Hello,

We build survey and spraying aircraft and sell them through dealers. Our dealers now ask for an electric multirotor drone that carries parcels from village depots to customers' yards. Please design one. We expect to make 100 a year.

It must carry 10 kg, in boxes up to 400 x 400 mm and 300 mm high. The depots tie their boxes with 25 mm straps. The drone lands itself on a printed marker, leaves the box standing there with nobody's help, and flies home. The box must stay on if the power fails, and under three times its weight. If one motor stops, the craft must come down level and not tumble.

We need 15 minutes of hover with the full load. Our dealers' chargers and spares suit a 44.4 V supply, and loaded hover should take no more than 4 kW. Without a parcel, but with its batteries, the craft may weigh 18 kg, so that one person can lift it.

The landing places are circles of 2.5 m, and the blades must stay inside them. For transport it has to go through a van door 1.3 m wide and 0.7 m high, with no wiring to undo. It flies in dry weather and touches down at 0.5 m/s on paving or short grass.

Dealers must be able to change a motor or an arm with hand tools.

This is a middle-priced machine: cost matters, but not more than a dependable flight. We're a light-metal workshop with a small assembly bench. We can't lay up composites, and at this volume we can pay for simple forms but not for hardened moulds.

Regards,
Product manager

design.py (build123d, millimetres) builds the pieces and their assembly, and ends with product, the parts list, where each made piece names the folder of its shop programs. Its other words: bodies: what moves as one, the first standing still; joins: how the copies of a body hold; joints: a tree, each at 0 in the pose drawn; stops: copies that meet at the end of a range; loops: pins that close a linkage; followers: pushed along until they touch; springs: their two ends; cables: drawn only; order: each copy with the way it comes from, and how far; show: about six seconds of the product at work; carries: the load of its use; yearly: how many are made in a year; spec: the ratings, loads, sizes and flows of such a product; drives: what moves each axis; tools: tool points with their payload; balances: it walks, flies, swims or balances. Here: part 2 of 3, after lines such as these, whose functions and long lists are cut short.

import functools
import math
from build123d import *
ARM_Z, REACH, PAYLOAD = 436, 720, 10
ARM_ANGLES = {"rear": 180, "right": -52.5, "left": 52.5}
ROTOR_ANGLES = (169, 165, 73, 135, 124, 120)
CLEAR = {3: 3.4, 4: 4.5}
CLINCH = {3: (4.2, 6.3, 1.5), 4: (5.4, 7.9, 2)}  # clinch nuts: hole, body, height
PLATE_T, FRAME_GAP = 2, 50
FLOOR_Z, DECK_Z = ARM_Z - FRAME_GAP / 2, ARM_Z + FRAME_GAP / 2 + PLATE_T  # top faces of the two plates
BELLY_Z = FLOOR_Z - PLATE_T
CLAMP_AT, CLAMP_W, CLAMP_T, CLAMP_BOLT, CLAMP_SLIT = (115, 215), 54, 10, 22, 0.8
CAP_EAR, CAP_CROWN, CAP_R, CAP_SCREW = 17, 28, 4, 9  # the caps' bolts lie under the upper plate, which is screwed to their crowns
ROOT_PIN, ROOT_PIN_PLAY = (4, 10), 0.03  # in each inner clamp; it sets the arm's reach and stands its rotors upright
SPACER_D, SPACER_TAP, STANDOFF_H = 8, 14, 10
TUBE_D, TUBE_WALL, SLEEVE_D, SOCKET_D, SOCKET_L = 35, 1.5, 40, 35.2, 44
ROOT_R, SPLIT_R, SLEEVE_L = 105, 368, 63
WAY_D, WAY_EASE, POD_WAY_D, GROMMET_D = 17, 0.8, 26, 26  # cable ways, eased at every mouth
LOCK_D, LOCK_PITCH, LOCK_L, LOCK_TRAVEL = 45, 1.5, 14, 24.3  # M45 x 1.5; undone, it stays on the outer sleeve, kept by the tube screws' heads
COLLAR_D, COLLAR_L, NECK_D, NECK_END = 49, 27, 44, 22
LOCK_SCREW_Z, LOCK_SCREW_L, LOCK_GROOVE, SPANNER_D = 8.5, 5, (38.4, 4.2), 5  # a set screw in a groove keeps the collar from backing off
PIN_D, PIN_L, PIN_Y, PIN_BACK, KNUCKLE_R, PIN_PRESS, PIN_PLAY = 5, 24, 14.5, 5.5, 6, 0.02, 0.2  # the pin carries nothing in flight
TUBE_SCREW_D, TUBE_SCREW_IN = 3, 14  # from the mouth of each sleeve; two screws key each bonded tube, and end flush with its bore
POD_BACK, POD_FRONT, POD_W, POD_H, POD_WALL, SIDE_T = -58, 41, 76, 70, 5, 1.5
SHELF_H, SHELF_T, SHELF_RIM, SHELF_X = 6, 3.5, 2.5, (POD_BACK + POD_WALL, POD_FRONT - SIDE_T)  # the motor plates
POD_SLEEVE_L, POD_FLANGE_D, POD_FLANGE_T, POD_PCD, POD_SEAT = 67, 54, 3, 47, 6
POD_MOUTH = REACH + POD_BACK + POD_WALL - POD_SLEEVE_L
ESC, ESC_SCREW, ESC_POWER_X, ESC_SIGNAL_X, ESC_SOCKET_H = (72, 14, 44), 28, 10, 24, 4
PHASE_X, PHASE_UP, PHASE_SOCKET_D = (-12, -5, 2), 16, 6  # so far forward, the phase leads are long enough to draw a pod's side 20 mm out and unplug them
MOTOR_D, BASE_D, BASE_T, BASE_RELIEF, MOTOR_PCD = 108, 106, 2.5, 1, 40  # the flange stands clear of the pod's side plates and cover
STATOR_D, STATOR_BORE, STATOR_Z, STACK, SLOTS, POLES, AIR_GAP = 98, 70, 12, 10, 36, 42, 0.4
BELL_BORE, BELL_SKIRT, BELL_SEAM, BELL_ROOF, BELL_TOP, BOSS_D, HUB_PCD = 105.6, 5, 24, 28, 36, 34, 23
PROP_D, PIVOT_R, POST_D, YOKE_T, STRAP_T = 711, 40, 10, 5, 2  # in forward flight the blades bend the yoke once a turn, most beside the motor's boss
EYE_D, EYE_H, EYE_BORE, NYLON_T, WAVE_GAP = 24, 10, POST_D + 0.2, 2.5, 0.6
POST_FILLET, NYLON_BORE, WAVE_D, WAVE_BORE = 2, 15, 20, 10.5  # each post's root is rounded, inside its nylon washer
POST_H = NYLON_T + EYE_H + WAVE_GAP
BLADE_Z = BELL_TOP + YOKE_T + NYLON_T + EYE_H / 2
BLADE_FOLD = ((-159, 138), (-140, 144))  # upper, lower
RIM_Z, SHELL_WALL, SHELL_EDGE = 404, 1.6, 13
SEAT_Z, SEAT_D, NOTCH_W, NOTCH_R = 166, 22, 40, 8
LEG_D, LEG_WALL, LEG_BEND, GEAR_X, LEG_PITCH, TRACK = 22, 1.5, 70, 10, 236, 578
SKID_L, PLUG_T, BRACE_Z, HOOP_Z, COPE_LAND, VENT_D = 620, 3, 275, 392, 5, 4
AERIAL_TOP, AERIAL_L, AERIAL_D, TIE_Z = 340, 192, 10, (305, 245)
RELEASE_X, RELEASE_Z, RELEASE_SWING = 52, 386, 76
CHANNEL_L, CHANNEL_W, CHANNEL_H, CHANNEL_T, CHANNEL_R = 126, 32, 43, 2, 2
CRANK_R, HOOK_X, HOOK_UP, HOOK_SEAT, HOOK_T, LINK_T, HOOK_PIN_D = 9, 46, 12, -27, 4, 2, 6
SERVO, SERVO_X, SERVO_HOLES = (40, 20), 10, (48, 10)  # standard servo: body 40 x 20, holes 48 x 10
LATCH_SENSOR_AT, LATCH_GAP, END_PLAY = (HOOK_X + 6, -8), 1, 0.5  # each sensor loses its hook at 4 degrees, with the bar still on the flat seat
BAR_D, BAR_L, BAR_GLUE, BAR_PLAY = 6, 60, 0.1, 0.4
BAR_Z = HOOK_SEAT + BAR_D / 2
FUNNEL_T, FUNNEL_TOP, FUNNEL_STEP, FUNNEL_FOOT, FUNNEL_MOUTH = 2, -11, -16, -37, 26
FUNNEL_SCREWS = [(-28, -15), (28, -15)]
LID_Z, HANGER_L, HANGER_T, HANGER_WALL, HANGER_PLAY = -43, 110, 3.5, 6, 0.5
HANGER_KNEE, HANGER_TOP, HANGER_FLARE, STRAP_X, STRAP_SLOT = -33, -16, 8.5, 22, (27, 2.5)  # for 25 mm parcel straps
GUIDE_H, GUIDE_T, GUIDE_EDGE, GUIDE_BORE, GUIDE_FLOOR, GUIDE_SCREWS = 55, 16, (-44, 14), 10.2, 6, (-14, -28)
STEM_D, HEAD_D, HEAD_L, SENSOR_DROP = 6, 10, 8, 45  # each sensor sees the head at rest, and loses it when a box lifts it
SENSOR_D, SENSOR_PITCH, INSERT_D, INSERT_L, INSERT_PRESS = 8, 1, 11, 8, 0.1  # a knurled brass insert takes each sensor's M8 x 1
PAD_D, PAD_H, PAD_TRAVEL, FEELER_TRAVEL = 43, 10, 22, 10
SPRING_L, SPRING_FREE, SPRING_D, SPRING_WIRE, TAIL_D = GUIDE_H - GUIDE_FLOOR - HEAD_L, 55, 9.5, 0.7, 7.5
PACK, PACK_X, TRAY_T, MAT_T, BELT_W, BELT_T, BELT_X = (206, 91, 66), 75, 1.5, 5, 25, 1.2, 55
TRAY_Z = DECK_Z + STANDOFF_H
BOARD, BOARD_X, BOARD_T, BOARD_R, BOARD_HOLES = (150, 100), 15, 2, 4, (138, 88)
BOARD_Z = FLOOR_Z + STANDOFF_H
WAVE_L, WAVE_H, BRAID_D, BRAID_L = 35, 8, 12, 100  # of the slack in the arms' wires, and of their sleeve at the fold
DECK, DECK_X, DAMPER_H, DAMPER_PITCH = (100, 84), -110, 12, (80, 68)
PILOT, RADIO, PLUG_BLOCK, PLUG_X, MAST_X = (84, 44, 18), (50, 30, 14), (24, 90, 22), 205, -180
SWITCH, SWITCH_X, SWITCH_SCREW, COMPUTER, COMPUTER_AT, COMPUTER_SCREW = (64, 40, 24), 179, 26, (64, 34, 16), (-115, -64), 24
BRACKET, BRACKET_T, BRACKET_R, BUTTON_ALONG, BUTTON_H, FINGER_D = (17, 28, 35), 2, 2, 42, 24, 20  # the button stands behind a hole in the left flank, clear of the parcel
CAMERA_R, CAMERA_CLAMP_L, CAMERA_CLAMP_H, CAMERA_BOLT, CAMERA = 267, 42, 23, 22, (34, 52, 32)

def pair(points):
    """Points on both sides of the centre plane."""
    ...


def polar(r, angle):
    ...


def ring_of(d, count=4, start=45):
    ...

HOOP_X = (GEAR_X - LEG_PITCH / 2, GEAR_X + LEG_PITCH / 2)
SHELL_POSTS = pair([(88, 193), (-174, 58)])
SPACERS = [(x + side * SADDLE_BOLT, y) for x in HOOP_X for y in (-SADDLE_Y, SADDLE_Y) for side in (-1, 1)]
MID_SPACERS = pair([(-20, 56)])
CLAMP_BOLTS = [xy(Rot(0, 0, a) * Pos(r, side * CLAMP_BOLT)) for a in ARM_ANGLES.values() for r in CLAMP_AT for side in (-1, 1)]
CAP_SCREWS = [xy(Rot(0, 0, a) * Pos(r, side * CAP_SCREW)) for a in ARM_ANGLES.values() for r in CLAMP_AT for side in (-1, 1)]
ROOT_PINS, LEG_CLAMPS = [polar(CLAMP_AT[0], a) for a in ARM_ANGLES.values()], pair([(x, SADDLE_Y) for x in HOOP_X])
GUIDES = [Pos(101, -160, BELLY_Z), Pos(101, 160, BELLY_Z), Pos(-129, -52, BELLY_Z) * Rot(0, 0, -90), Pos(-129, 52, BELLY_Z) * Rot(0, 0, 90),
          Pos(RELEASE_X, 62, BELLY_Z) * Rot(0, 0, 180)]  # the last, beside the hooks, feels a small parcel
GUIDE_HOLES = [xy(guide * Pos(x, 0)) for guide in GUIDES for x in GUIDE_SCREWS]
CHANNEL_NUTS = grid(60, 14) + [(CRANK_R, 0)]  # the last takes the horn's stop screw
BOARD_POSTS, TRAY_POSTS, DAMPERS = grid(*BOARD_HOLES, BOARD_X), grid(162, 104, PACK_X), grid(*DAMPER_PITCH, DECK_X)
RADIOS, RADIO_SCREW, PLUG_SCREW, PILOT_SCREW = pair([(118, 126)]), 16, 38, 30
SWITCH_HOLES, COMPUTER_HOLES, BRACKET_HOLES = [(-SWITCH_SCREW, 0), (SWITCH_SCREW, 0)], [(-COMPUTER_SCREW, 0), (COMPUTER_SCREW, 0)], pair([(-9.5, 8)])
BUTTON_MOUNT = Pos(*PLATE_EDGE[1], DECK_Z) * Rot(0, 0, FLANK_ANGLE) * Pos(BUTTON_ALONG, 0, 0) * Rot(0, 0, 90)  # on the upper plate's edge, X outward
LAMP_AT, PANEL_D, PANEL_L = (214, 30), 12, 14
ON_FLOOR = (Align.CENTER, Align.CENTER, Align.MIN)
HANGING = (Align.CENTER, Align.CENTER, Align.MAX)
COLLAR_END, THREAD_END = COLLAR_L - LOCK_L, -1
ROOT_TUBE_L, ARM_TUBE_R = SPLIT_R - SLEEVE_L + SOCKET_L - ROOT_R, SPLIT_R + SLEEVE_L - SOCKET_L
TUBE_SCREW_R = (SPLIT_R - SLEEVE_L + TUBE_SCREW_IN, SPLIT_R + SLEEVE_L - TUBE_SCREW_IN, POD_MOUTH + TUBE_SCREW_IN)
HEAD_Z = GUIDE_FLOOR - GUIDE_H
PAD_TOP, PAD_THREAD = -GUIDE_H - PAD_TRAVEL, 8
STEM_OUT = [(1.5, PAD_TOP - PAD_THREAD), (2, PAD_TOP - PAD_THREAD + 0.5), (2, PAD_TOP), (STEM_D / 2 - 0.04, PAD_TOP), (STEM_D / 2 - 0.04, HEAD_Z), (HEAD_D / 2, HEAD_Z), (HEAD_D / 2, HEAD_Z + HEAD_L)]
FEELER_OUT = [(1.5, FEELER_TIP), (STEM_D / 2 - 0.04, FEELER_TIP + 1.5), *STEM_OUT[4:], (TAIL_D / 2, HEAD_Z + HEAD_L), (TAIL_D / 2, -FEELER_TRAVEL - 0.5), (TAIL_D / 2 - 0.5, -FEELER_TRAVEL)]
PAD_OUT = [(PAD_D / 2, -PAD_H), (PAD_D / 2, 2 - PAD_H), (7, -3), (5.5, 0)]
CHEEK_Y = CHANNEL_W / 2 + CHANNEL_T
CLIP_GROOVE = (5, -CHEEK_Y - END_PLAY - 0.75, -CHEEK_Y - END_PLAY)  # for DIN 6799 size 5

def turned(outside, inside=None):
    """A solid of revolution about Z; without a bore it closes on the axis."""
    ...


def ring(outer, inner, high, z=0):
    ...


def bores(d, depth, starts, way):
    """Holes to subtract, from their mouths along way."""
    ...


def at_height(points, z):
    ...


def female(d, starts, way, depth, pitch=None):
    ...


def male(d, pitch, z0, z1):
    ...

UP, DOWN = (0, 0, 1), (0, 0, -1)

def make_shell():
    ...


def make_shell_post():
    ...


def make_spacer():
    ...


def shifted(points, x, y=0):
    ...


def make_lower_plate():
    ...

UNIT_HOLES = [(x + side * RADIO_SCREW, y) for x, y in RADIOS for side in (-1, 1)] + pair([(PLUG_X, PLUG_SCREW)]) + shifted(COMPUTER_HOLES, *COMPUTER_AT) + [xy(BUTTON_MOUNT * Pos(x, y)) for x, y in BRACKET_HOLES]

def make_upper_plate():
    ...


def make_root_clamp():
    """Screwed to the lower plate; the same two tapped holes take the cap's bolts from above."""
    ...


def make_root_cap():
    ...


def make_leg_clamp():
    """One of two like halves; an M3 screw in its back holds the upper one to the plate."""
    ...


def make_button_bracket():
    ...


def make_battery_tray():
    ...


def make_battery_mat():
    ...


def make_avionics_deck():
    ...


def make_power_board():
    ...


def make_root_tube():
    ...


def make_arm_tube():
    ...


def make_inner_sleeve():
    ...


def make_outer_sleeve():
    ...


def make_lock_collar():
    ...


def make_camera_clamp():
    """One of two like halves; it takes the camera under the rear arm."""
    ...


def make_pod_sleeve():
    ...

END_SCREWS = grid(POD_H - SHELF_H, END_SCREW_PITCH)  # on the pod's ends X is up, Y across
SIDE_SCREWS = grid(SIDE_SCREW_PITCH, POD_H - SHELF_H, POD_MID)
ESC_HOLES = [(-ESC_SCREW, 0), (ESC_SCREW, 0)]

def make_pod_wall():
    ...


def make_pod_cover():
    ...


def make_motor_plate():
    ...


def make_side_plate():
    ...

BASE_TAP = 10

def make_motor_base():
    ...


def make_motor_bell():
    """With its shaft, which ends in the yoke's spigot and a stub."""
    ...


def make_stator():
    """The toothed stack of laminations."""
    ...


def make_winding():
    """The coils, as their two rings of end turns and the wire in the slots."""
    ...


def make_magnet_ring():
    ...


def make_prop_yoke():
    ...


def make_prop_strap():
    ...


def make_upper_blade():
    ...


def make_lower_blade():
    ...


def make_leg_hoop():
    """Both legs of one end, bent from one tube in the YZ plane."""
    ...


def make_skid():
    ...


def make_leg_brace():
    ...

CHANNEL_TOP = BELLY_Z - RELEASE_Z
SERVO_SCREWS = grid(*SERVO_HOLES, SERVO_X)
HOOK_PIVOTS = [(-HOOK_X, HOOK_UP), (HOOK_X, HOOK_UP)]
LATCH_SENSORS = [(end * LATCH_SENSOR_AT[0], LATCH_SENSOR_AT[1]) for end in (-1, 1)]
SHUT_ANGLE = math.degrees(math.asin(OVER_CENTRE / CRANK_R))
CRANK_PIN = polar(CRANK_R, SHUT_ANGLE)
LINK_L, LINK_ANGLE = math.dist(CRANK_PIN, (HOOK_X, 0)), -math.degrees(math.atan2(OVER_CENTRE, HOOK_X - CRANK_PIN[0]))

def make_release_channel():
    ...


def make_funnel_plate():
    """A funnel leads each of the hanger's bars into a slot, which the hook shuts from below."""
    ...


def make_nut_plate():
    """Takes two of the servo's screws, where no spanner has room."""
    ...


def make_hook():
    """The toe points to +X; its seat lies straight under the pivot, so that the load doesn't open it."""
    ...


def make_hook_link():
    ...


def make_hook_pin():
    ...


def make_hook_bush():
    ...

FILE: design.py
def make_hanger():
    """A trough that lies on the parcel's lid; the straps go through its walls, and the two bars are bonded into them."""
    inner, floor = CHEEK_Y + FUNNEL_T + HANGER_PLAY, LID_Z + HANGER_T
    outer = inner + HANGER_WALL
    side = [(outer, LID_Z), (outer, HANGER_KNEE), (outer + HANGER_FLARE, HANGER_TOP), (inner + HANGER_FLARE, HANGER_TOP), (inner, HANGER_KNEE), (inner, floor)]
    with BuildPart() as p:
        with BuildSketch(Plane.YZ) as s:
            Polygon(*side, *((-y, z) for y, z in side[::-1]), align=None)
            fillet([v for v in s.vertices() if not LID_Z + 0.1 < v.Y < HANGER_TOP - 0.1], 1.5)
        extrude(amount=HANGER_L / 2, both=True)
        with BuildSketch(Plane.XZ):
            with Locations((-STRAP_X, floor), (STRAP_X, floor)):
                Rectangle(*STRAP_SLOT, align=(Align.CENTER, Align.MIN))
            with Locations((-HOOK_X, BAR_Z), (HOOK_X, BAR_Z)):
                Circle((BAR_D + BAR_GLUE) / 2)
        extrude(amount=BAR_L, both=True, mode=Mode.SUBTRACT)
    return p.part


GUIDE_TAP = 10


def make_pad_guide():
    back, front = GUIDE_EDGE
    with BuildPart() as p:
        with BuildSketch(Plane.XZ) as s:
            Polygon((front, 0), (back, 0), (back, -9), (-8, -GUIDE_H + 6), (-8, -GUIDE_H), (front, -GUIDE_H), align=None)
            fillet([v for v in s.vertices() if abs(v.X + 8) < 0.1 and v.Y > 1 - GUIDE_H], 8)
        extrude(s.sketch, amount=GUIDE_T / 2, both=True)
        add(bores(GUIDE_BORE, -HEAD_Z, [(0, 0, 0)], DOWN) + bores(STEM_D, GUIDE_H, [(0, 0, 0)], DOWN), mode=Mode.SUBTRACT)
        add(bores(3, GUIDE_TAP, [(x, 0, 0) for x in GUIDE_SCREWS], DOWN), mode=Mode.SUBTRACT)
        for d, depth in ((SENSOR_D, front), (INSERT_D, INSERT_L)):
            add(bores(d, depth, [(front, 0, -SENSOR_DROP)], (-1, 0, 0)), mode=Mode.SUBTRACT)
    return p.part


INSERT_OUT = [(INSERT_D / 2 - 0.3, -INSERT_L), ((INSERT_D + INSERT_PRESS) / 2, 1 - INSERT_L), ((INSERT_D + INSERT_PRESS) / 2, 0)]


def make_sensor_insert():
    return turned(INSERT_OUT, [(SENSOR_D / 2, 0), (SENSOR_D / 2, -INSERT_L)])


def make_pad_stem():
    return turned(STEM_OUT)


def make_feeler():
    return turned(FEELER_OUT)


def make_box_pad():
    return turned(PAD_OUT, [(2, 0), (2, -PAD_H)])


def make_pad_spring():
    return ring(SPRING_D, SPRING_D - 2 * SPRING_WIRE, SPRING_L)


# ---------------------------------------------------------------- bought parts
def socket_screw(d, length, head, key):
    """head: its half section, from the bearing face upward."""
    top, blank = head[-1][1], turned([(0.39 * d, -length), (d / 2, 0.12 * d - length), (d / 2, 0), *head])
    with BuildPart() as p:
        add(blank)
        with BuildSketch(Plane.XY.offset(top)):
            RegularPolygon(key / 2, 6, major_radius=False)
        extrude(amount=-0.55 * top, mode=Mode.SUBTRACT)
    return p.part


def button_screw(d, length):
    r, high, key = {3: (2.85, 1.65, 2), 4: (3.8, 2.2, 2.5)}[d]
    return socket_screw(d, length, [(r, 0), (r, 0.15 * high), (0.9 * r, 0.4 * high), (0.45 * r + 0.1, high)], key)


def cap_screw(d, length):
    r, key = {3: (2.75, 2.5), 4: (3.5, 3)}[d]
    return socket_screw(d, length, [(r, 0), (r, 0.9 * d), (0.9 * r, d)], key)


def set_screw(d, length):
    """Its top lies at z = 0."""
    blank = turned([(0.39 * d, -length), (d / 2, 0.12 * d - length), (d / 2, 0)])
    with BuildPart() as p:
        add(blank)
        with BuildSketch():
            RegularPolygon(d / 4, 6, major_radius=False)
        extrude(amount=-d / 2, mode=Mode.SUBTRACT)
    return p.part


def hexagon(flats, high, bore):
    with BuildPart() as p:
        with BuildSketch():
            RegularPolygon(flats / 2, 6, major_radius=False)
        extrude(amount=high)
        Hole(bore / 2)
    return p.part


def clinch_nut(d):
    hole, body, high = CLINCH[d]
    return turned([(hole / 2, -0.9), (hole / 2, 0), (body / 2, 0), (body / 2, high)], [(d / 2, high), (d / 2, -0.9)])


def dowel(d, length):
    return turned([(0.4 * d, 0), (d / 2, 0.1 * d), (d / 2, length - 0.1 * d), (0.4 * d, length)])


def make_tube_grommet():
    """Its flange lies on the tube's end, z = 0."""
    grip, way = TUBE_D / 2 - TUBE_WALL + 0.3, GROMMET_D / 2
    return turned([(TUBE_D / 2, -2), (TUBE_D / 2, 0), (grip, 0), (grip, 6), (grip - 1, 8)], [(way, 8), (way, 0), (way + 2, -2)])


def make_e_clip():
    blank = ring(11, CLIP_GROOVE[0], 0.7)
    with BuildPart() as p:
        add(blank)
        Box(11, 4.1, 2, align=(Align.MIN, Align.CENTER, Align.CENTER), mode=Mode.SUBTRACT)
    return p.part


def make_wing_screw():
    blank = turned([(1.6, -10), (2, -9.5), (2, 0), (8, 0), (8, 2), (4, 3), (3.5, 11), (2, 13)])
    with BuildPart() as p:
        add(blank)
        with BuildSketch(Plane.XZ):
            with Locations((0, 6.5)):
                SlotOverall(38, 5)
        extrude(amount=2, both=True)
    return p.part


def case(size, radius, holes=(), d=3, depth=6):
    """The case of a bought unit, standing on z = 0, with tapped holes in its underside."""
    with BuildPart() as p:
        Box(*size, align=ON_FLOOR)
        fillet(p.edges().filter_by(Axis.Z), radius)
        chamfer(p.edges().group_by(Axis.Z)[-1], radius / 3)
        if holes:
            add(bores(d, depth, at_height(holes, 0), UP), mode=Mode.SUBTRACT)
    return p.part


def make_speed_controller():
    """Its finned back lies on the side plate; the arm's leads plug into an XT60 and a signal socket on its face, the motor's into three phase sockets."""
    blank = case((ESC[0], ESC[2], ESC[1]), 3, ESC_HOLES)
    with BuildPart() as p:
        add(blank)
        with GridLocations(4, 1, 12, 1):
            Box(2, ESC[2], 3, align=ON_FLOOR, mode=Mode.SUBTRACT)
        for x, size in ((ESC_POWER_X, (8, 16)), (ESC_SIGNAL_X, (5, 8))):
            with Locations((x, 0, ESC[1])):
                Box(*size, ESC_SOCKET_H, align=ON_FLOOR)
        with Locations([(x, PHASE_UP, ESC[1]) for x in PHASE_X]):
            Cylinder(PHASE_SOCKET_D / 2, ESC_SOCKET_H, align=ON_FLOOR)
    return p.part


def make_camera():
    """Hangs from z = 0; a lens and two range-finder windows look down."""
    with BuildPart() as p:
        Box(*CAMERA, align=HANGING)
        fillet(p.edges().filter_by(Axis.Z), 2)
        with Locations((0, -10, -CAMERA[2])):
            Cylinder(9, 2, align=HANGING)
        with Locations((-7, 14, -CAMERA[2]), (7, 14, -CAMERA[2])):
            Cylinder(5, 3, mode=Mode.SUBTRACT)
        add(bores(4, 11, at_height(pair([(0, CAMERA_BOLT)]), 0), DOWN), mode=Mode.SUBTRACT)
    return p.part


SERVO_EAR_T, SERVO_NOSE, SERVO_DEPTH = 2.5, 10, 28


def make_servo():
    """Z points out along the shaft; the ears bear on z = 0."""
    with BuildPart() as p:
        with Locations((SERVO_X, 0, SERVO_NOSE)):
            Box(*SERVO, SERVO_NOSE + SERVO_DEPTH, align=HANGING)
        with Locations((SERVO_X, 0, 0)):
            Box(SERVO_HOLES[0] + 7, SERVO[1] - 2, SERVO_EAR_T, align=HANGING)
        with Locations(SERVO_SCREWS):
            Hole(CLEAR[3] / 2)
        add(bores(6.06, 6, [(0, 0, SERVO_NOSE)], DOWN), mode=Mode.SUBTRACT)
    return p.part


def make_servo_shaft():
    """The 25-tooth spline is drawn plain"""
    return turned([(3, SERVO_NOSE - 5.9), (3, CHEEK_Y)], [(1.5, CHEEK_Y), (1.5, CHEEK_Y - 6), (0, CHEEK_Y - 6), (0, SERVO_NOSE - 5.9)])


HORN_HOLES = [(-CRANK_R, 0), (CRANK_R, 0)]


def make_servo_horn():
    with BuildPart() as p:
        with BuildSketch():
            SlotCenterToCenter(2 * CRANK_R, 8)
            Circle(5)
        extrude(amount=HOOK_T / 2, both=True)
        Cylinder(4.5, 5, align=HANGING)
        add(bores(6, 6, [(0, 0, 0)], DOWN), mode=Mode.SUBTRACT)
        Hole(1.6)
        with Locations(HORN_HOLES):
            Hole(1.5)
    return p.part


SHOULDER_L = LINK_T + 0.3


def make_shoulder_screw():
    """Its shoulder seats on z = 0."""
    return socket_screw(3, 4, [(1.97, 0), (1.97, SHOULDER_L), (3, SHOULDER_L), (3, SHOULDER_L + 2)], 2)


SENSOR_THREAD, SENSOR_L = 22, 34


def make_sensor():
    """Its face lies at z = 0."""
    return turned([(4, 0), (4, SENSOR_THREAD), (6.5, SENSOR_THREAD), (6.5, SENSOR_L - 1), (5, SENSOR_L)])


PAD_SENSOR_THREAD, PAD_SENSOR_L = INSERT_L, 18


def make_pad_sensor():
    """Its shoulder seats on z = 0."""
    return turned([(4, -PAD_SENSOR_THREAD), (4, 0), (7, 0), (7, PAD_SENSOR_L - 1), (5.5, PAD_SENSOR_L)])


def panel_part(dome_d):
    """M12 x 0.75, through a panel from below; its bezel bears on z = 0."""
    return turned([(dome_d / 2 - 1.5, -5), (dome_d / 2, -3.5), (dome_d / 2, -2), (8, -2), (8, 0), (PANEL_D / 2, 0), (PANEL_D / 2, PANEL_L)])


def make_aerial():
    """Hangs from z = 0, its SMA plug above."""
    r = AERIAL_D / 2
    return turned([(2, -AERIAL_L), (3, 2 - AERIAL_L), (3.5, -118), (r, -105), (r, 0), (4, 0), (4, 10), (2, 14)])


def make_aerial_tie():
    """Round the leg, on the origin, and the aerial beside it."""
    with BuildPart() as p:
        with BuildSketch():
            for grow, mode in ((1, Mode.ADD), (0, Mode.SUBTRACT)):
                a, b, gap = LEG_D / 2 + grow, AERIAL_D / 2 + grow, (LEG_D + AERIAL_D) / 2
                angle = math.degrees(math.acos((a - b) / gap))
                (x0, y0), (x1, y1) = polar(a, angle), polar(b, angle)
                with BuildLine():
                    ThreePointArc((x0, y0), (-a, 0), (x0, -y0))
                    Line((x0, -y0), (gap + x1, -y1))
                    ThreePointArc((gap + x1, -y1), (gap + b, 0), (gap + x1, y1))
                    Line((gap + x1, y1), (x0, y0))
                make_face(mode=mode)
        extrude(amount=2, both=True)
    return p.part


def make_skid_plug():
    grip = LEG_D / 2 - LEG_WALL + 0.3
    return turned([(grip - 1.3, -12), (grip, -10), (grip, 0), (LEG_D / 2, 0), (LEG_D / 2, PLUG_T - 1), (LEG_D / 2 - 1, PLUG_T)])


def make_leg_tie():
    band = ring(LEG_D + 2.6, LEG_D + 0.08, 4, -2)
    with BuildPart() as p:
        add(band)
        with Locations((-LEG_D / 2 - 3.5, 0, 0)):
            Box(6, 5, 5)
    return p.part


def make_battery_strap():
    high = TRAY_T + MAT_T + PACK[2]
    with BuildPart() as p:
        with BuildSketch(Plane.YZ):
            with Locations((0, high / 2)):
                RectangleRounded(2 * PACK[1] + 2 * BELT_T, high + 2 * BELT_T, BELT_T)
                Rectangle(2 * PACK[1], high, mode=Mode.SUBTRACT)
        extrude(amount=BELT_W / 2, both=True)
    return p.part


def make_battery():
    with BuildPart() as p:
        Box(*PACK, align=ON_FLOOR)
        fillet(p.edges(), 4)
    return p.part


# ---------------------------------------------------------------- places
ALONG, FLIP = Rot(0, 90, 0), Rot(180, 0, 0)  # Z turned to +X; upside down
FACING = {1: Rot(-90, 0, 0), -1: Rot(90, 0, 0)}  # Z turned to +Y or -Y
ARMS = [Pos(0, 0, ARM_Z) * Rot(0, 0, a) for a in ARM_ANGLES.values()]
FOLD_SIDE = (1, -1, 1)  # the front arms fold rearward
HINGES = [arm * Pos(SPLIT_R, 0, 0) * ALONG * Rot(0, 0, 90 - 90 * side) for arm, side in zip(ARMS, FOLD_SIDE)]
PODS = [arm * Pos(REACH, 0, 0) for arm in ARMS]
SIDES = [pod * Pos(0, side * POD_W / 2, 0) * FACING[side] for pod in PODS for side in (1, -1)]
MOTORS = [pod * way * Pos(0, 0, POD_H / 2) for pod in PODS for way in (Pos(), FLIP)]
ROTORS = [Pos(motor.position) * Rot(0, 0, angle) * (FLIP if k % 2 else Pos()) for k, (motor, angle) in enumerate(zip(MOTORS, ROTOR_ANGLES))]
BLADE_POSTS = [rotor * Rot(0, 0, turn) * Pos(PIVOT_R, 0, 0) for rotor in ROTORS for turn in (0, 180)]
UPPER_POSTS, LOWER_POSTS = ([post for k, post in enumerate(BLADE_POSTS) if k // 2 % 2 == level] for level in (0, 1))
RELEASE = Pos(RELEASE_X, 0, RELEASE_Z)
SERVO_PLACE = RELEASE * Pos(0, CHEEK_Y, 0) * FACING[-1]
LINKAGE = RELEASE * FACING[-1]  # X along the links, Y up, Z toward the open cheek
HORN = LINKAGE * Rot(0, 0, SHUT_ANGLE)
CHEEKS = [LINKAGE * Rot(0, turn, 0) * Pos(0, 0, CHEEK_Y) for turn in (0, 180)]  # their outer faces
BUTTON = BUTTON_MOUNT * Pos(0, 0, BUTTON_H) * Rot(0, -90, 0)
CAMERA_PLACE = ARMS[0] * Pos(CAMERA_R + 4, 0, -CAMERA_CLAMP_H)
AERIAL_X = HOOP_X[1] + (LEG_D + AERIAL_D) / 2
UNDER_DECK, PILOT_Z = DECK_Z - PLATE_T, DECK_Z + DAMPER_H + TRAY_T
PACK_Z = TRAY_Z + TRAY_T + MAT_T


def on(frames, points, z=0, turn=Pos()):
    """A place at each of the points, in each of the frames."""
    return [frame * Pos(x, y, z) * turn for frame in frames for x, y in points]


def spots(points, z, turn=Pos()):
    return on([Pos()], points, z, turn)


AXIS = [(0, 0)]

if __name__ == "__main__":
    m3x6, m3x8, m3x10, m4x8, m4x12 = button_screw(3, 6), button_screw(3, 8), button_screw(3, 10), button_screw(4, 8), button_screw(4, 12)
    standoff, spacer, radio = hexagon(5.5, STANDOFF_H, 3), make_spacer(), case(RADIO, 3, [(-RADIO_SCREW, 0), (RADIO_SCREW, 0)])

    def copies(piece, places):
        return [place * piece for place in places]

    assembly = Compound(children=[
        Pos(0, 0, BELLY_Z) * make_lower_plate(),  # Lower plate-1
        Pos(0, 0, UNDER_DECK) * make_upper_plate(),  # Upper plate-1
        *copies(make_root_clamp(), on(ARMS, [(r, 0) for r in CLAMP_AT], 0, ALONG * Rot(0, 0, -90))),  # Root clamp
        *copies(make_root_cap(), on(ARMS, [(r, 0) for r in CLAMP_AT], 0, ALONG * Rot(0, 0, 90))),  # Root cap
        *copies(dowel(*ROOT_PIN), spots(ROOT_PINS, ARM_Z - TUBE_D / 2 + TUBE_WALL - ROOT_PIN[1])),  # Root pin
        *copies(m4x12, spots(CLAMP_BOLTS, BELLY_Z, FLIP)),  # Root screw
        *copies(cap_screw(4, 30), spots(CLAMP_BOLTS, ARM_Z + CAP_EAR)),  # Clamp bolt
        *copies(m4x8, spots(CAP_SCREWS, DECK_Z)),  # Crown screw
        *copies(spacer, spots(SPACERS, FLOOR_Z) + [Pos(MAST_X, 0, DECK_Z)] + spots(MID_SPACERS, FLOOR_Z)),  # Spacer
        *copies(m4x12, spots(SPACERS, DECK_Z) + spots(SHELL_POSTS + [(MAST_X, 0)], UNDER_DECK, FLIP) + spots(MID_SPACERS, DECK_Z) + spots(MID_SPACERS, BELLY_Z, FLIP)),  # Frame screw
        *copies(make_shell_post(), spots(SHELL_POSTS, DECK_Z)),  # Shell post
        Pos(0, 0, RIM_Z) * make_shell(),  # Shell-1
        *copies(make_wing_screw(), spots(SHELL_POSTS, RIM_Z + SEAT_Z)),  # Wing screw
        *copies(make_leg_hoop(), [Pos(HOOP_X[0], 0, 0), Pos(HOOP_X[1], 0, 0) * Rot(0, 0, 180)]),  # Leg hoop
        *copies(make_leg_brace(), spots(pair([(GEAR_X, TRACK / 2)]), BRACE_Z)),  # Leg brace
        *copies(make_skid(), spots(pair([(GEAR_X, TRACK / 2)]), LEG_D / 2)),  # Skid
        *copies(make_skid_plug(), [Pos(GEAR_X, y, LEG_D / 2) * Rot(0, turn, 0) * Pos(0, 0, SKID_L / 2 - PLUG_T) for turn in (-90, 90) for y in (-TRACK / 2, TRACK / 2)]),  # Skid plug
        *copies(make_leg_clamp(), [place for side in (-1, 1) for place in spots(LEG_CLAMPS, HOOP_Z, FACING[side])]),  # Leg clamp
        *copies(m3x6, spots(LEG_CLAMPS, FLOOR_Z)),  # Saddle screw
        *copies(cap_screw(4, 45), spots(SPACERS, 2 * HOOP_Z - BELLY_Z, FLIP)),  # Leg bolt
        *copies(make_root_tube(), on(ARMS, [(ROOT_R, 0)], 0, ALONG)),  # Root tube
        *copies(make_tube_grommet(), on(ARMS, [(ROOT_R, 0)], 0, ALONG)),  # Tube grommet
        *copies(make_inner_sleeve(), HINGES),  # Inner sleeve
        *copies(make_outer_sleeve(), HINGES),  # Outer sleeve
        *copies(make_lock_collar(), HINGES),  # Lock collar
        *copies(set_screw(4, LOCK_SCREW_L), on(HINGES, [(0, -LOCK_GROOVE[0] / 2 - LOCK_SCREW_L)], LOCK_SCREW_Z, FACING[-1])),  # Lock screw
        *copies(dowel(PIN_D, PIN_L), on(HINGES, [(-PIN_L / 2, PIN_Y)], -PIN_BACK, ALONG)),  # Hinge pin
        *copies(make_arm_tube(), on(ARMS, [(ARM_TUBE_R, 0)], 0, ALONG)),  # Arm tube
        *copies(button_screw(TUBE_SCREW_D, 4), [arm * Pos(r, side * SLEEVE_D / 2, 0) * FACING[side] for arm in ARMS for r in TUBE_SCREW_R for side in (1, -1)]),  # Tube screw
        *copies(make_pod_sleeve(), on(ARMS, [(POD_MOUTH, 0)], 0, ALONG)),  # Pod sleeve
        *copies(make_pod_wall(), on(PODS, [(POD_BACK, 0)], 0, ALONG)),  # Pod wall
        *copies(m3x10, on(on(PODS, [(POD_BACK, 0)], 0, ALONG), END_SCREWS, 0, FLIP)),  # Wall screw
        *copies(make_pod_cover(), on(PODS, [(SHELF_X[1], 0)], 0, ALONG)),  # Pod cover
        *copies(m3x8, on(on(PODS, [(POD_FRONT, 0)], 0, ALONG), END_SCREWS)),  # Cover screw
        *copies(m3x8, on([arm * Pos(POD_MOUTH, 0, 0) * ALONG for arm in ARMS], ring_of(POD_PCD), POD_SLEEVE_L + POD_FLANGE_T)),  # Sleeve screw
        *copies(make_side_plate(), SIDES),  # Side plate
        *copies(m3x8, on(SIDES, SIDE_SCREWS, SIDE_T)),  # Side screw
        *copies(make_speed_controller(), on(SIDES, AXIS, 0, FLIP)),  # Speed controller
        *copies(m3x6, on(SIDES, ESC_HOLES, SIDE_T)),  # Controller screw
        *copies(make_motor_plate(), MOTORS),  # Motor plate
        *copies(m4x12, on(MOTORS, ring_of(MOTOR_PCD), -SHELF_T, FLIP)),  # Motor screw
        *copies(make_motor_base(), MOTORS),  # Motor base
        *copies(make_stator(), MOTORS),  # Stator
        *copies(make_winding(), MOTORS),  # Winding
        *copies(make_motor_bell(), ROTORS),  # Motor bell
        *copies(make_magnet_ring(), ROTORS),  # Magnet ring
        *copies(make_prop_yoke(), on(ROTORS, AXIS, BELL_TOP)),  # Prop yoke
        *copies(cap_screw(3, 12), on(ROTORS, ring_of(HUB_PCD), BELL_TOP + YOKE_T)),  # Yoke screw
        *copies(ring(EYE_D, NYLON_BORE, NYLON_T), on(BLADE_POSTS, AXIS, BELL_TOP + YOKE_T)),  # Blade washer
        *copies(make_upper_blade(), on(UPPER_POSTS, AXIS, BLADE_Z)),  # Upper blade
        *copies(make_lower_blade(), on(LOWER_POSTS, AXIS, BLADE_Z, FLIP)),  # Lower blade
        *copies(ring(WAVE_D, WAVE_BORE, WAVE_GAP), on(BLADE_POSTS, AXIS, BLADE_Z + EYE_H / 2)),  # Wave washer
        *copies(make_prop_strap(), on(ROTORS, AXIS, BELL_TOP + YOKE_T + POST_H)),  # Prop strap
        *copies(cap_screw(4, 12), on(BLADE_POSTS, AXIS, BELL_TOP + YOKE_T + POST_H + STRAP_T)),  # Blade screw
        RELEASE * make_release_channel(),  # Release channel-1
        *copies(clinch_nut(4), on([RELEASE], CHANNEL_NUTS, CHANNEL_TOP - CHANNEL_T, FLIP)),  # Clinch nut
        *copies(m4x8, spots(shifted(CHANNEL_NUTS[:-1], RELEASE_X), FLOOR_Z)),  # Channel screw
        Pos(RELEASE_X + CRANK_R, 0, FLOOR_Z) * button_screw(4, 20),  # Stop screw-1
        SERVO_PLACE * make_servo(),  # Servo-1
        SERVO_PLACE * make_servo_shaft(),  # Servo shaft-1
        *copies(m3x8, on([SERVO_PLACE], SERVO_SCREWS, -SERVO_EAR_T, FLIP)),  # Servo screw
        *copies(make_nut_plate(), on([SERVO_PLACE], [(SERVO_X + end * SERVO_HOLES[0] / 2, 0) for end in (-1, 1)], CHANNEL_T)),  # Nut plate
        HORN * make_servo_horn(),  # Servo horn-1
        LINKAGE * Pos(0, 0, HOOK_T / 2) * m3x6,  # Horn screw-1
        *copies(make_hook(), [LINKAGE * Rot(0, turn, 0) * Pos(HOOK_X, 0, 0) for turn in (180, 0)]),  # Hook
        *copies(make_hook_link(), [LINKAGE * Rot(0, 0, turn) * Pos(*CRANK_PIN, HOOK_T / 2 + 0.15) * Rot(0, 0, LINK_ANGLE) for turn in (180, 0)]),  # Hook link
        *copies(make_shoulder_screw(), on([HORN], HORN_HOLES, HOOK_T / 2) + on([LINKAGE], [(-HOOK_X, 0), (HOOK_X, 0)], HOOK_T / 2)),  # Link screw
        *copies(make_hook_pin(), on([LINKAGE], HOOK_PIVOTS, 0, FLIP)),  # Hook pin
        *copies(make_hook_bush(), [LINKAGE * Pos(x, y, 0) * way * Pos(0, 0, HOOK_T / 2 + 0.1) for x, y in HOOK_PIVOTS for way in (Pos(), FLIP)]),  # Hook bush
        *copies(make_e_clip(), on([LINKAGE], HOOK_PIVOTS, CHEEK_Y + END_PLAY + 0.025, Rot(0, 0, 90))),  # Pin clip
        *copies(make_sensor(), on([LINKAGE], LATCH_SENSORS, HOOK_T / 2 + LATCH_GAP)),  # Latch sensor
        *copies(hexagon(13, 4, SENSOR_D), [LINKAGE * Pos(x, y, z) for x, y in LATCH_SENSORS for z in (CHANNEL_W / 2 - 4, CHEEK_Y)]),  # Sensor nut
        *copies(make_funnel_plate(), CHEEKS),  # Funnel plate
        *copies(clinch_nut(3), on(CHEEKS, FUNNEL_SCREWS, -CHANNEL_T, FLIP)),  # Funnel nut
        *copies(m3x6, on(CHEEKS, FUNNEL_SCREWS, FUNNEL_T)),  # Funnel screw
        RELEASE * make_hanger(),  # Hanger-1
        *copies(dowel(BAR_D, BAR_L), on([LINKAGE], [(-HOOK_X, BAR_Z), (HOOK_X, BAR_Z)], -BAR_L / 2)),  # Hanger bar
        *copies(make_pad_guide(), GUIDES),  # Pad guide
        *copies(m3x10, spots(GUIDE_HOLES, FLOOR_Z)),  # Guide screw
        *copies(make_sensor_insert(), on(GUIDES, [(GUIDE_EDGE[1], 0)], -SENSOR_DROP, ALONG)),  # Sensor insert
        *copies(make_pad_sensor(), on(GUIDES, [(GUIDE_EDGE[1], 0)], -SENSOR_DROP, ALONG)),  # Box sensor
        *copies(make_pad_spring(), on(GUIDES, AXIS, -SPRING_L)),  # Pad spring
        *copies(make_pad_stem(), GUIDES[:2]),  # Pad stem
        *copies(make_box_pad(), on(GUIDES[:2], AXIS, PAD_TOP)),  # Box pad
        *copies(make_feeler(), GUIDES[2:]),  # Feeler
        *copies(standoff, spots(BOARD_POSTS, FLOOR_Z) + spots(TRAY_POSTS, DECK_Z)),  # Standoff
        *copies(m3x6, spots(BOARD_POSTS, BELLY_Z, FLIP) + spots(BOARD_POSTS, BOARD_Z + BOARD_T)),  # Board screw
        Pos(BOARD_X, 0, BOARD_Z) * make_power_board(),  # Power board-1
        Pos(SWITCH_X, 0, FLOOR_Z) * case(SWITCH, 3, SWITCH_HOLES),  # Drive switch-1
        *copies(m3x6, spots(shifted(SWITCH_HOLES, SWITCH_X), BELLY_Z, FLIP)),  # Switch screw
        BUTTON_MOUNT * make_button_bracket(),  # Button bracket-1
        *copies(clinch_nut(3), on([BUTTON_MOUNT], BRACKET_HOLES, BRACKET_T)),  # Bracket nut
        BUTTON * panel_part(9),  # Arming button-1
        Pos(*LAMP_AT, BELLY_Z) * panel_part(11),  # Status lamp-1
        *copies(hexagon(14, 2, PANEL_D), [BUTTON * Pos(0, 0, BRACKET_T), Pos(*LAMP_AT, FLOOR_Z)]),  # Panel nut
        *copies(m3x6, spots(TRAY_POSTS + DAMPERS + UNIT_HOLES, UNDER_DECK, FLIP)),  # Deck screw
        Pos(PACK_X, 0, TRAY_Z) * make_battery_tray(),  # Battery tray-1
        *copies(m3x6, spots(TRAY_POSTS, TRAY_Z + TRAY_T) + spots(DAMPERS, PILOT_Z)),  # Tray screw
        Pos(PACK_X, 0, TRAY_Z + TRAY_T) * make_battery_mat(),  # Battery mat-1
        *copies(make_battery(), spots(pair([(PACK_X, PACK[1] / 2)]), PACK_Z)),  # Battery
        *copies(make_battery_strap(), spots([(PACK_X - BELT_X, 0), (PACK_X + BELT_X, 0)], TRAY_Z)),  # Battery strap
        Pos(PLUG_X, 0, DECK_Z) * case(PLUG_BLOCK, 3, pair([(0, PLUG_SCREW)])),  # Battery plug block-1
        *copies(turned([(5, 0), (5, 2), (4, DAMPER_H / 2), (5, DAMPER_H - 2), (5, DAMPER_H)], [(1.5, DAMPER_H), (1.5, 0)]), spots(DAMPERS, DECK_Z)),  # Damper
        Pos(DECK_X, 0, DECK_Z + DAMPER_H) * make_avionics_deck(),  # Avionics deck-1
        Pos(DECK_X, 0, PILOT_Z) * case(PILOT, 6, [(-PILOT_SCREW, 0), (PILOT_SCREW, 0)]),  # Flight controller-1

        *copies(m3x6, spots([(DECK_X - PILOT_SCREW, 0), (DECK_X + PILOT_SCREW, 0)], DECK_Z + DAMPER_H, FLIP)),  # Pilot screw
        Pos(MAST_X, 0, DECK_Z + FRAME_GAP) * turned([(1.6, -8), (2, -7.5), (2, 0), (25, 0), (27, 2), (27, 9), (20, 15)]),  # Satellite receiver-1
        Pos(*RADIOS[0], DECK_Z) * radio,  # Telemetry radio-1
        Pos(*RADIOS[1], DECK_Z) * radio,  # Control receiver-1
        Pos(*COMPUTER_AT, DECK_Z) * case(COMPUTER, 3, COMPUTER_HOLES),  # Vision computer-1
        *copies(make_aerial(), spots(pair([(AERIAL_X, TRACK / 2)]), AERIAL_TOP)),  # Aerial
        *copies(make_aerial_tie(), [Pos(HOOP_X[1], y, z) for y in (-TRACK / 2, TRACK / 2) for z in TIE_Z]),  # Aerial tie
        Pos(HOOP_X[0], LEG_BEND - TRACK / 2, HOOP_Z - LEG_BEND) * Rot(-30, 0, 0) * Pos(0, -LEG_BEND, 0) * make_leg_tie(),  # Leg tie-1
        *copies(make_camera_clamp(), [ARMS[0] * Pos(CAMERA_R - CAMERA_CLAMP_L / 2, 0, 0) * ALONG * Rot(0, 0, turn) for turn in (-90, 90)]),  # Camera clamp
        CAMERA_PLACE * make_camera(),  # Landing camera-1
        *copies(cap_screw(4, 55), on([CAMERA_PLACE], pair([(0, CAMERA_BOLT)]), 2 * CAMERA_CLAMP_H)),  # Camera bolt
    ])


# ---------------------------------------------------------------- the product
def some(piece, first, count=1):
    return [f"{piece}-{first + k}" for k in range(count)]


def share(k, counts):
    """The copies that belong to unit k (from 0), of pieces that each unit has so many of."""
    return [copy for piece, count in counts.items() for copy in some(piece, k * count + 1, count)]


def point(frame, x=0, y=0, z=0):
    return [round(v, 3) for v in (frame * Pos(x, y, z)).position]


def way(frame, x=0, y=0, z=0):
    return [round(v, 6) for v in (frame * Pos(x, y, z)).position - frame.position]


def made(material, finish, **more):
    return {"material": material, "finish": finish, **more}


AL, HARD_AL, STAINLESS, BLACK = "aluminium 6061-T6", "aluminium 7075-T6", "stainless steel 304", "#1b1b1d anodised"
MOTOR = "brushless outrunner motor 108 x 36, 36 slots, 42 poles, 120 rpm/V, 48 V 45 A, balanced, on two preloaded ball bearings, with 4 mm plugs on its phase leads"
BLADE = "folding carbon propeller blade 28 x 11 inch, {}, from a matched and balanced pair, rated 5000 rpm"
SERVO_UNIT = "metal-gear servo 40 x 20, 5 V, 3 N m, 25T"
PIECES = {
    "Lower plate": made(HARD_AL, BLACK), "Upper plate": made(HARD_AL, BLACK), "Root clamp": made(AL, BLACK), "Root cap": made(AL, BLACK), "Spacer": made(AL, BLACK), "Shell post": made(AL, BLACK),
    "Shell": made("ABS", "white paint"),
    "Leg hoop": made(AL, "black paint"), "Leg brace": made(AL, "black paint"), "Skid": made(AL, "black paint"), "Leg clamp": made(AL, BLACK),
    "Root tube": made(AL, BLACK), "Arm tube": made(AL, BLACK), "Outer sleeve": made(HARD_AL, BLACK),
    "Inner sleeve": made(HARD_AL, BLACK, threads=male(LOCK_D, LOCK_PITCH, 0, -LOCK_L)),
    "Lock collar": made(HARD_AL, BLACK, threads=female(LOCK_D, [(0, 0, THREAD_END)], DOWN, LOCK_L + THREAD_END, LOCK_PITCH)),
    "Pod sleeve": made(AL, BLACK), "Pod wall": made(AL, BLACK), "Pod cover": made(AL, BLACK), "Side plate": made(AL, BLACK), "Motor plate": made(AL, BLACK),
    "Prop yoke": made(HARD_AL, BLACK), "Prop strap": made(HARD_AL, BLACK),
    "Release channel": made("aluminium 5052-H32", BLACK), "Hook": made(STAINLESS, "stainless steel"), "Hook link": made(HARD_AL, BLACK), "Nut plate": made(HARD_AL, BLACK), "Funnel plate": made(HARD_AL, BLACK),
    "Hook pin": made("brass C360", "brass"), "Hook bush": made("acetal (POM)", "black plastic"), "Hanger": made("ASA", "black plastic"),
    "Pad guide": made("acetal (POM)", "black plastic"), "Pad spring": made(STAINLESS, "stainless steel"),
    "Sensor insert": made("brass C360", "brass", threads=female(SENSOR_D, [(0, 0, 0)], DOWN, INSERT_L, SENSOR_PITCH)),
    "Pad stem": made("stainless steel 303", "stainless steel", threads=male(4, 0.7, PAD_TOP, PAD_TOP - PAD_THREAD)),
    "Box pad": made("acetal (POM)", "black plastic", threads=female(4, [(0, 0, 0)], DOWN, PAD_H)), "Feeler": made("brass C360", "brass"),
    "Power board": made("FR4", "black plastic"), "Battery tray": made(AL, BLACK), "Battery mat": made("foam", "black foam"), "Avionics deck": made(AL, BLACK),
    "Camera clamp": made("ASA", "black plastic"), "Button bracket": made("aluminium 5052-H32", BLACK),
}
for name, piece in PIECES.items():
    piece["folder"] = name.lower().replace(" ", "_")

# All screws go in with medium thread locker
SCREWS = {
    "Root screw": "ISO7380 M4x12", "Clamp bolt": "ISO4762 M4x30", "Crown screw": "ISO7380 M4x8", "Frame screw": "ISO7380 M4x12", "Saddle screw": "ISO7380 M3x6", "Leg bolt": "ISO4762 M4x45",
    "Lock screw": "ISO4026 M4x5", "Tube screw": "ISO7380 M3x4", "Sleeve screw": "ISO7380 M3x8", "Side screw": "ISO7380 M3x8",
    "Controller screw": "ISO7380 M3x6", "Wall screw": "ISO7380 M3x10", "Cover screw": "ISO7380 M3x8", "Motor screw": "ISO7380 M4x12", "Yoke screw": "ISO4762 M3x12", "Blade screw": "ISO4762 M4x12",
    "Channel screw": "ISO7380 M4x8", "Stop screw": "ISO7380 M4x20", "Funnel screw": "ISO7380 M3x6", "Servo screw": "ISO7380 M3x8", "Horn screw": "ISO7380 M3x6", "Sensor nut": "ISO4035 M8x1", "Guide screw": "ISO7380 M3x10",
    "Board screw": "ISO7380 M3x6", "Switch screw": "ISO7380 M3x6", "Deck screw": "ISO7380 M3x6", "Tray screw": "ISO7380 M3x6", "Pilot screw": "ISO7380 M3x6", "Camera bolt": "ISO4762 M4x55",
}
PIECES |= {name: {"bought": size, "finish": "blackened steel"} for name, size in SCREWS.items()}


def bought(name, finish, grams, **more):
    return {"bought": name, "finish": finish, "grams": grams, **more}


def underside(points):
    return female(3, at_height(points, 0), UP, 6)


PIECES |= {
    "Hinge pin": bought("hardened dowel pin ISO 8734 5 x 24", "stainless steel", 3.7, material="stainless steel 420"),
    "Tube grommet": bought("push-in cable bush for 35 x 1.5 tube", "black rubber", 3, material="rubber EPDM"),
    "Root pin": {"bought": "ISO2338 4x10"}, "Hanger bar": {"bought": "ISO2338 6x60"}, "Clinch nut": {"bought": "CLINCH M4"},
    "Bracket nut": {"bought": "CLINCH M3"}, "Funnel nut": {"bought": "CLINCH M3"}, "Pin clip": {"bought": "DIN6799 5"},
    "Upper blade": bought(BLADE.format("clockwise"), "black plastic", 42), "Lower blade": bought(BLADE.format("anticlockwise"), "black plastic", 42),
    "Blade washer": bought("nylon washer 15 x 24 x 2.5, small series", "black plastic", 0.8, material="PA6"),
    # Drawn as a plain ring of its working height
    "Wave washer": bought("three-wave spring washer 10.5 x 20 x 0.2, free height 1.1, 37 N at 0.6", "blackened steel", 0.35, material="spring steel", flexible=True),
    "Motor base": bought(MOTOR, BLACK, 146, threads=female(4, at_height(ring_of(MOTOR_PCD), 0), UP, BASE_TAP)), "Stator": bought(MOTOR, "steel", 125), "Winding": bought(MOTOR, "copper", 90),
    "Motor bell": bought(MOTOR, BLACK, 118, threads=female(3, at_height(ring_of(HUB_PCD), BELL_TOP), DOWN, BELL_TOP - BELL_ROOF)), "Magnet ring": bought(MOTOR, "nickel", 88),
    "Speed controller": bought("brushless speed controller 12S 80 A, potted, limits set to 40 A and 4200 rpm, with 4 mm phase sockets", BLACK, 80, threads=underside(ESC_HOLES)),
    "Wing screw": bought("wing screw M4x10 with locking patch", "black plastic", 5, threads=male(4, 0.7, 0, -10)),
    "Skid plug": bought("tube plug 22 x 1.5", "black rubber", 5, material="rubber EPDM"),
    "Servo": bought(SERVO_UNIT, "black plastic", 62), "Servo shaft": bought(SERVO_UNIT, "steel", 3, threads=female(3, [(0, 0, CHEEK_Y)], DOWN, 6)),
    "Servo horn": bought("double servo horn 25T, aluminium", "aluminium", 3, threads=female(3, at_height(HORN_HOLES, HOOK_T / 2), DOWN, HOOK_T)),
    "Link screw": bought("shoulder screw 4 x 2.3, M3", "stainless steel", 0.9, material=STAINLESS, threads=male(3, 0.5, 0, -4)),
    "Latch sensor": bought("inductive proximity sensor M8x1, 2 mm on all metals, 5 V", "#b0222c plastic", 12, threads=male(SENSOR_D, SENSOR_PITCH, 0, SENSOR_THREAD)),
    "Box sensor": bought("inductive proximity sensor M8x1, short, 2 mm on all metals, 5 V", "#b0222c plastic", 9, threads=male(SENSOR_D, SENSOR_PITCH, 0, -PAD_SENSOR_THREAD)),
    "Standoff": bought("hexagon standoff M3x10, female, aluminium", "aluminium", 0.6, threads=female(3, [(0, 0, 0)], UP, STANDOFF_H)),
    "Arming button": bought("momentary stop and start button M12, sealed, with a red ring light", "black plastic", 4, threads=male(PANEL_D, 0.75, 0, PANEL_L)),
    "Status lamp": bought("RGB LED lamp M12, 5 V 0.3 W", "blue plastic", 3, threads=male(PANEL_D, 0.75, 0, PANEL_L)),
    "Panel nut": bought("panel nut M12 x 0.75", "nickel", 1, material="brass C360", threads=female(PANEL_D, [(0, 0, 0)], UP, 2, 0.75)),
    "Battery": bought("lithium-polymer battery pack 6S 22.2 V 25 Ah 10C, with protection board and thermistor", "dark grey plastic", 2560),
    "Battery strap": bought("hook-and-loop battery strap 25 x 600", "black fabric", 14, material="fabric", flexible=True),
    "Battery plug block": bought("series battery adapter, AS150 anti-spark sockets, a 300 A 58 V fuse and a side outlet fused 5 A", "yellow plastic", 70, threads=underside(pair([(0, PLUG_SCREW)]))),
    "Drive switch": bought("solid-state main switch 60 V 300 A, latching, off at power-up, with precharge and current sensor", BLACK, 110, threads=underside(SWITCH_HOLES)),
    "Vision computer": bought("vision computer with USB, serial and Ethernet ports, 12 to 55 V 8 W", "aluminium", 50, threads=underside(COMPUTER_HOLES)),
    "Damper": bought("silicone vibration mount 10 x 12, M3 female", "blue rubber", 2, threads=female(3, [(0, 0, 0)], UP, DAMPER_H)),
    "Flight controller": bought("flight controller with gyroscopes, accelerometers and barometer, 5 V 2.5 W", "dark grey plastic", 60, threads=underside([(-PILOT_SCREW, 0), (PILOT_SCREW, 0)])),
    "Satellite receiver": bought("GNSS receiver with compass, 5 V 0.5 W", "black plastic", 35, threads=male(4, 0.7, 0, -8)),
    "Telemetry radio": bought("telemetry and video radio 900 MHz, serial and Ethernet, 5 V 3 W", "aluminium", 28, threads=underside([(-RADIO_SCREW, 0), (RADIO_SCREW, 0)])),
    "Control receiver": bought("control receiver 2.4 GHz, 5 V 0.5 W", "black plastic", 18, threads=underside([(-RADIO_SCREW, 0), (RADIO_SCREW, 0)])),
    "Aerial": bought("whip antenna 190 mm, SMA", "black plastic", 18),
    "Aerial tie": bought("cable tie 4 x 150", "black plastic", 0.6, material="PA6", flexible=True), "Leg tie": bought("cable tie 4 x 100", "black plastic", 0.5, material="PA6", flexible=True),
    "Landing camera": bought("downward USB camera with laser range sensor, 5 V 2 W", "black plastic", 55, threads=female(4, at_height(pair([(0, CAMERA_BOLT)]), 0), DOWN, 11)),
}

bodies, joins, joints, stops, drives, order, cables = {"frame": ["Lower plate-1"]}, [], [], [], [], [], []


def put(parts, direction=None, travel=30):
    step = {"put": [parts] if isinstance(parts, str) else parts}
    return step | {"from": list(direction), "travel": travel} if direction else step


def group(name, steps):
    return {"group": name, "steps": steps}


def cable(d, colour, *corners, body="frame", crosses=None, slack=(), stuff="rubber"):
    """Straight runs between the corners, bent as gently as they allow. crosses: (corner, body), where it passes on to another body. slack: the runs that lie in waves."""
    p, through = [Vector(corner) for corner in corners], []
    legs = [b - a for a, b in zip(p, p[1:])]
    turns = [0, *(math.tan(math.radians(a.get_angle(b)) / 2) for a, b in zip(legs, legs[1:])), 0]
    room = [(leg.length - 1) / max(0.01, a + b) for leg, a, b in zip(legs, turns, turns[1:])]
    for k, corner in enumerate(p):
        body = crosses[1] if crosses and k == crosses[0] else body
        back = turns[k] * min(20 * d, *room[max(0, k - 1):k + 1])
        sides = [(-1, leg) for leg in legs[max(0, k - 1):k]] + [(1, leg) for leg in legs[k:k + 1]]
        for side, leg in sides[:2 if back > 0.1 else 1]:
            heading = leg.normalized()
            through.append([body, [round(v, 2) for v in corner + heading * side * back], [round(v, 4) for v in heading]])
        if k in slack:
            count, aside = round(legs[k].length / WAVE_L), heading.cross(Vector(UP)) * WAVE_H
            through += [[body, [round(v, 2) for v in corner + legs[k] * (i / count) + aside * (-1) ** i], through[-1][2]] for i in range(1, count)]
    cables.append({"d": d, "finish": f"{colour} {stuff}", "through": through})


# Arms, from the hub outward
ROTOR_NAMES = [f"{arm} {level} rotor" for arm in ARM_ANGLES for level in ("upper", "lower")]
prop_steps, root_steps = [], []
for j, (name, arm, hinge) in enumerate(zip(ARM_ANGLES, ARMS, HINGES)):
    n, outward, inward, across = j + 1, way(arm, 1), way(arm, -1), way(arm, 0, 1)
    screws = share(j, {"Tube screw": 6})
    bodies[f"{name} collar"], bodies[f"{name} lock screw"] = [f"Lock collar-{n}"], [f"Lock screw-{n}"]
    bodies[f"{name} arm"] = screws[2:] + share(j, {
        "Outer sleeve": 1, "Arm tube": 1, "Pod sleeve": 1, "Pod wall": 1, "Pod cover": 1, "Sleeve screw": 4, "Side plate": 2, "Side screw": 8, "Speed controller": 2,
        "Controller screw": 4, "Motor plate": 2, "Wall screw": 4, "Cover screw": 4, "Motor screw": 8, "Motor base": 2, "Stator": 2, "Winding": 2})
    sleeves, tubes = [f"{piece} sleeve-{n}" for piece in ("Inner", "Outer", "Pod")], [f"{piece} tube-{n}" for piece in ("Root", "Arm", "Arm")]
    joins += [[a, b, "glue"] for a, b in zip(sleeves, tubes)] + [[f"Hinge pin-{n}", sleeves[0], "press"], [f"Tube grommet-{n}", tubes[0], "press"], [f"Root pin-{n}", f"Root clamp-{2 * j + 1}", "press"]]
    freed, unlocked = {f"{name} lock screw": 2 * 360}, {f"{name} lock": 360 * LOCK_TRAVEL / LOCK_PITCH}
    joints += [
        {"name": f"{name} fold", "type": "hinge", "on": "frame", "moves": f"{name} arm", "at": point(hinge, 0, PIN_Y, -PIN_BACK), "axis": [0, 0, FOLD_SIDE[j]], "range": [0, 90],
         "after": freed | unlocked | ({"right lower rotor": -25} if name == "right" else {}), "holds_by": [f"Lock collar-{n}", sleeves[0]]},
        {"name": f"{name} lock", "type": "screw", "on": f"{name} arm", "moves": f"{name} collar", "at": point(hinge), "axis": outward, "pitch": LOCK_PITCH, "range": [0, *unlocked.values()],
         "after": freed, "holds_by": [f"Lock screw-{n}", sleeves[1]]},
        {"name": f"{name} lock screw", "type": "screw", "on": f"{name} collar", "moves": f"{name} lock screw", "at": point(hinge, 0, -COLLAR_D / 2, LOCK_SCREW_Z), "axis": way(hinge, 0, -1), "pitch": 0.7,
         "range": [0, 8 * 360], "comes_out": True}]
    stops += [{"joint": f"{name} fold", "at": angle, "between": sleeves[:2]} for angle in (0, 90)]
    stops += [{"joint": joint, "at": angle, "between": [f"Lock collar-{n}", screws[2]]} for joint, angle in unlocked.items()]
    pod_steps = [put(f"Pod wall-{n}"), put(sleeves[2], outward, 80), put(share(j, {"Sleeve screw": 4}), outward, 12)]
    for k in (2 * j, 2 * j + 1):
        m, rotor, top, foot = k + 1, ROTOR_NAMES[k], way(MOTORS[k], z=1), way(MOTORS[k], z=-1)
        motor = share(k, {"Motor base": 1, "Stator": 1, "Winding": 1, "Motor bell": 1, "Magnet ring": 1})
        blades, waves = some(("Upper blade", "Lower blade")[k % 2], 2 * j + 1, 2), share(k, {"Wave washer": 2})
        bodies[rotor] = waves + share(k, {"Motor bell": 1, "Magnet ring": 1, "Prop yoke": 1, "Yoke screw": 4, "Blade washer": 2, "Prop strap": 1, "Blade screw": 2})
        joints.append({"name": rotor, "type": "hinge", "on": f"{name} arm", "moves": rotor, "at": point(MOTORS[k], z=STATOR_Z), "axis": [0, 0, 1]})
        drives.append({"joint": rotor, "by": [f"Stator-{m}", f"Magnet ring-{m}"], "rated": 2, "peak": 3.2, "speed": 25200})  # 0.08 N m an ampere; loaded hover takes 1.8 N m, top speed (1.7 g) 3.1
        for i, copy in enumerate(blades):
            pivot = f"{rotor[:-6]} blade {i + 1}"
            bodies[pivot] = [copy]
            joints.append({"name": pivot, "type": "hinge", "on": rotor, "moves": pivot, "at": point(BLADE_POSTS[2 * k + i], z=BLADE_Z), "axis": [0, 0, 1], "range": list(BLADE_FOLD[k % 2]), "holds_by": [waves[i], copy]})
        pod_steps += [
            group(f"motor {m}", [put(motor), put(f"Motor plate-{m}", foot, 10), put(share(k, {"Motor screw": 4}), foot, 15)]),
            put(f"@motor {m}", outward, 20), put(share(k, {"Wall screw": 2}), inward, 12)]
        prop_steps += [put(f"Prop yoke-{m}", top, 10), put(share(k, {"Yoke screw": 4}), top, 25), put(share(k, {"Blade washer": 2}), top, 20), put(blades, top, 25), put(waves, top, 10),
                       put(f"Prop strap-{m}", top, 10), put(share(k, {"Blade screw": 2}), top, 15)]
    for k in (2 * j, 2 * j + 1):
        m, out = k + 1, way(SIDES[k], z=1)
        pod_steps += [group(f"pod side {m}", [put(f"Side plate-{m}"), put(f"Speed controller-{m}", way(SIDES[k], z=-1)), put(share(k, {"Controller screw": 2}), out, 10)]),
                      put(f"@pod side {m}", out), put(share(k, {"Side screw": 4}), out, 12)]
    pod_steps += [put(f"Pod cover-{n}", outward), put(share(j, {"Cover screw": 4}), outward, 12)]
    order.append(group(f"{name} arm", [
        put(sleeves[0]), put(sleeves[1], outward, 15), put(f"Hinge pin-{n}", UP, 40), put(f"Lock collar-{n}", outward, 80), put(f"Lock screw-{n}", way(hinge, 0, -1), 10),
        put(tubes[0], inward, 55), put(tubes[1], outward, 55), group(f"{name} pod", pod_steps), put(f"@{name} pod", outward, 75),
        put(screws[::2], across, 10), put(screws[1::2], way(arm, 0, -1), 10), put(f"Tube grommet-{n}", inward, 12)]))
    root_steps += [put(f"@{name} arm", UP, 60)] + [step for k in (2 * j + 1, 2 * j) for step in (put(f"Root cap-{k + 1}", UP), put(share(k, {"Clamp bolt": 2}), UP, 35))]

# Cargo release, pads and feelers
OPEN_SIDE, SERVO_SIDE, ACROSS = (0, -1, 0), (0, 1, 0), [0, 1, 0]
bodies["horn"] = ["Servo shaft-1", "Servo horn-1", "Horn screw-1", "Link screw-1", "Link screw-2"]
joins += [["Servo horn-1", "Servo shaft-1", "press"]]  # pushed on a spline and screwed
joins += [[nut, "Release channel-1", "press"] for nut in some("Clinch nut", 1, 5) + some("Funnel nut", 1, 4)]  # clinched into the sheet
joins += [[nut, "Button bracket-1", "press"] for nut in some("Bracket nut", 1, 2)]
joints.append({"name": "release", "type": "hinge", "on": "frame", "moves": "horn", "at": point(RELEASE), "axis": ACROSS, "range": [0, RELEASE_SWING]})
stops.append({"joint": "release", "at": 0, "between": ["Servo horn-1", "Stop screw-1"]})
drives.append({"joint": "release", "by": ["Servo-1", "Servo shaft-1"], "rated": 1, "peak": 3, "speed": 300})
loops, springs = [], []
for n, (end, side) in enumerate((("rear", -1), ("front", 1)), 1):
    bodies[f"{end} hook"], bodies[f"{end} link"] = [f"Hook-{n}", f"Link screw-{n + 2}"], [f"Hook link-{n}"]
    joints += [{"name": f"{end} link", "type": "hinge", "on": "horn", "moves": f"{end} link", "at": point(HORN, side * CRANK_R, 0, HOOK_T / 2 + 1), "axis": ACROSS},
               {"name": f"{end} hook", "type": "hinge", "on": "frame", "moves": f"{end} hook", "at": point(LINKAGE, side * HOOK_X, HOOK_UP), "axis": ACROSS}]
    loops.append({"between": [f"{end} link", f"{end} hook"], "at": point(LINKAGE, side * HOOK_X, 0, HOOK_T / 2 + 1), "axis": ACROSS})
bodies["hanger"], SET_DOWN = ["Hanger-1", *some("Hanger bar", 1, 2)], 40
joins += [[bar, "Hanger-1", "glue"] for bar in some("Hanger bar", 1, 2)]
joints.append({"name": "hanger", "type": "slide", "on": "frame", "moves": "hanger", "at": point(RELEASE, z=BAR_Z), "axis": list(DOWN), "range": [0, SET_DOWN], "comes_out": True})  # it lies on the shut hooks, and leaves with the parcel
PADS = {"right pad": PAD_TRAVEL, "left pad": PAD_TRAVEL, "right feeler": FEELER_TRAVEL, "left feeler": FEELER_TRAVEL, "centre feeler": FEELER_TRAVEL}
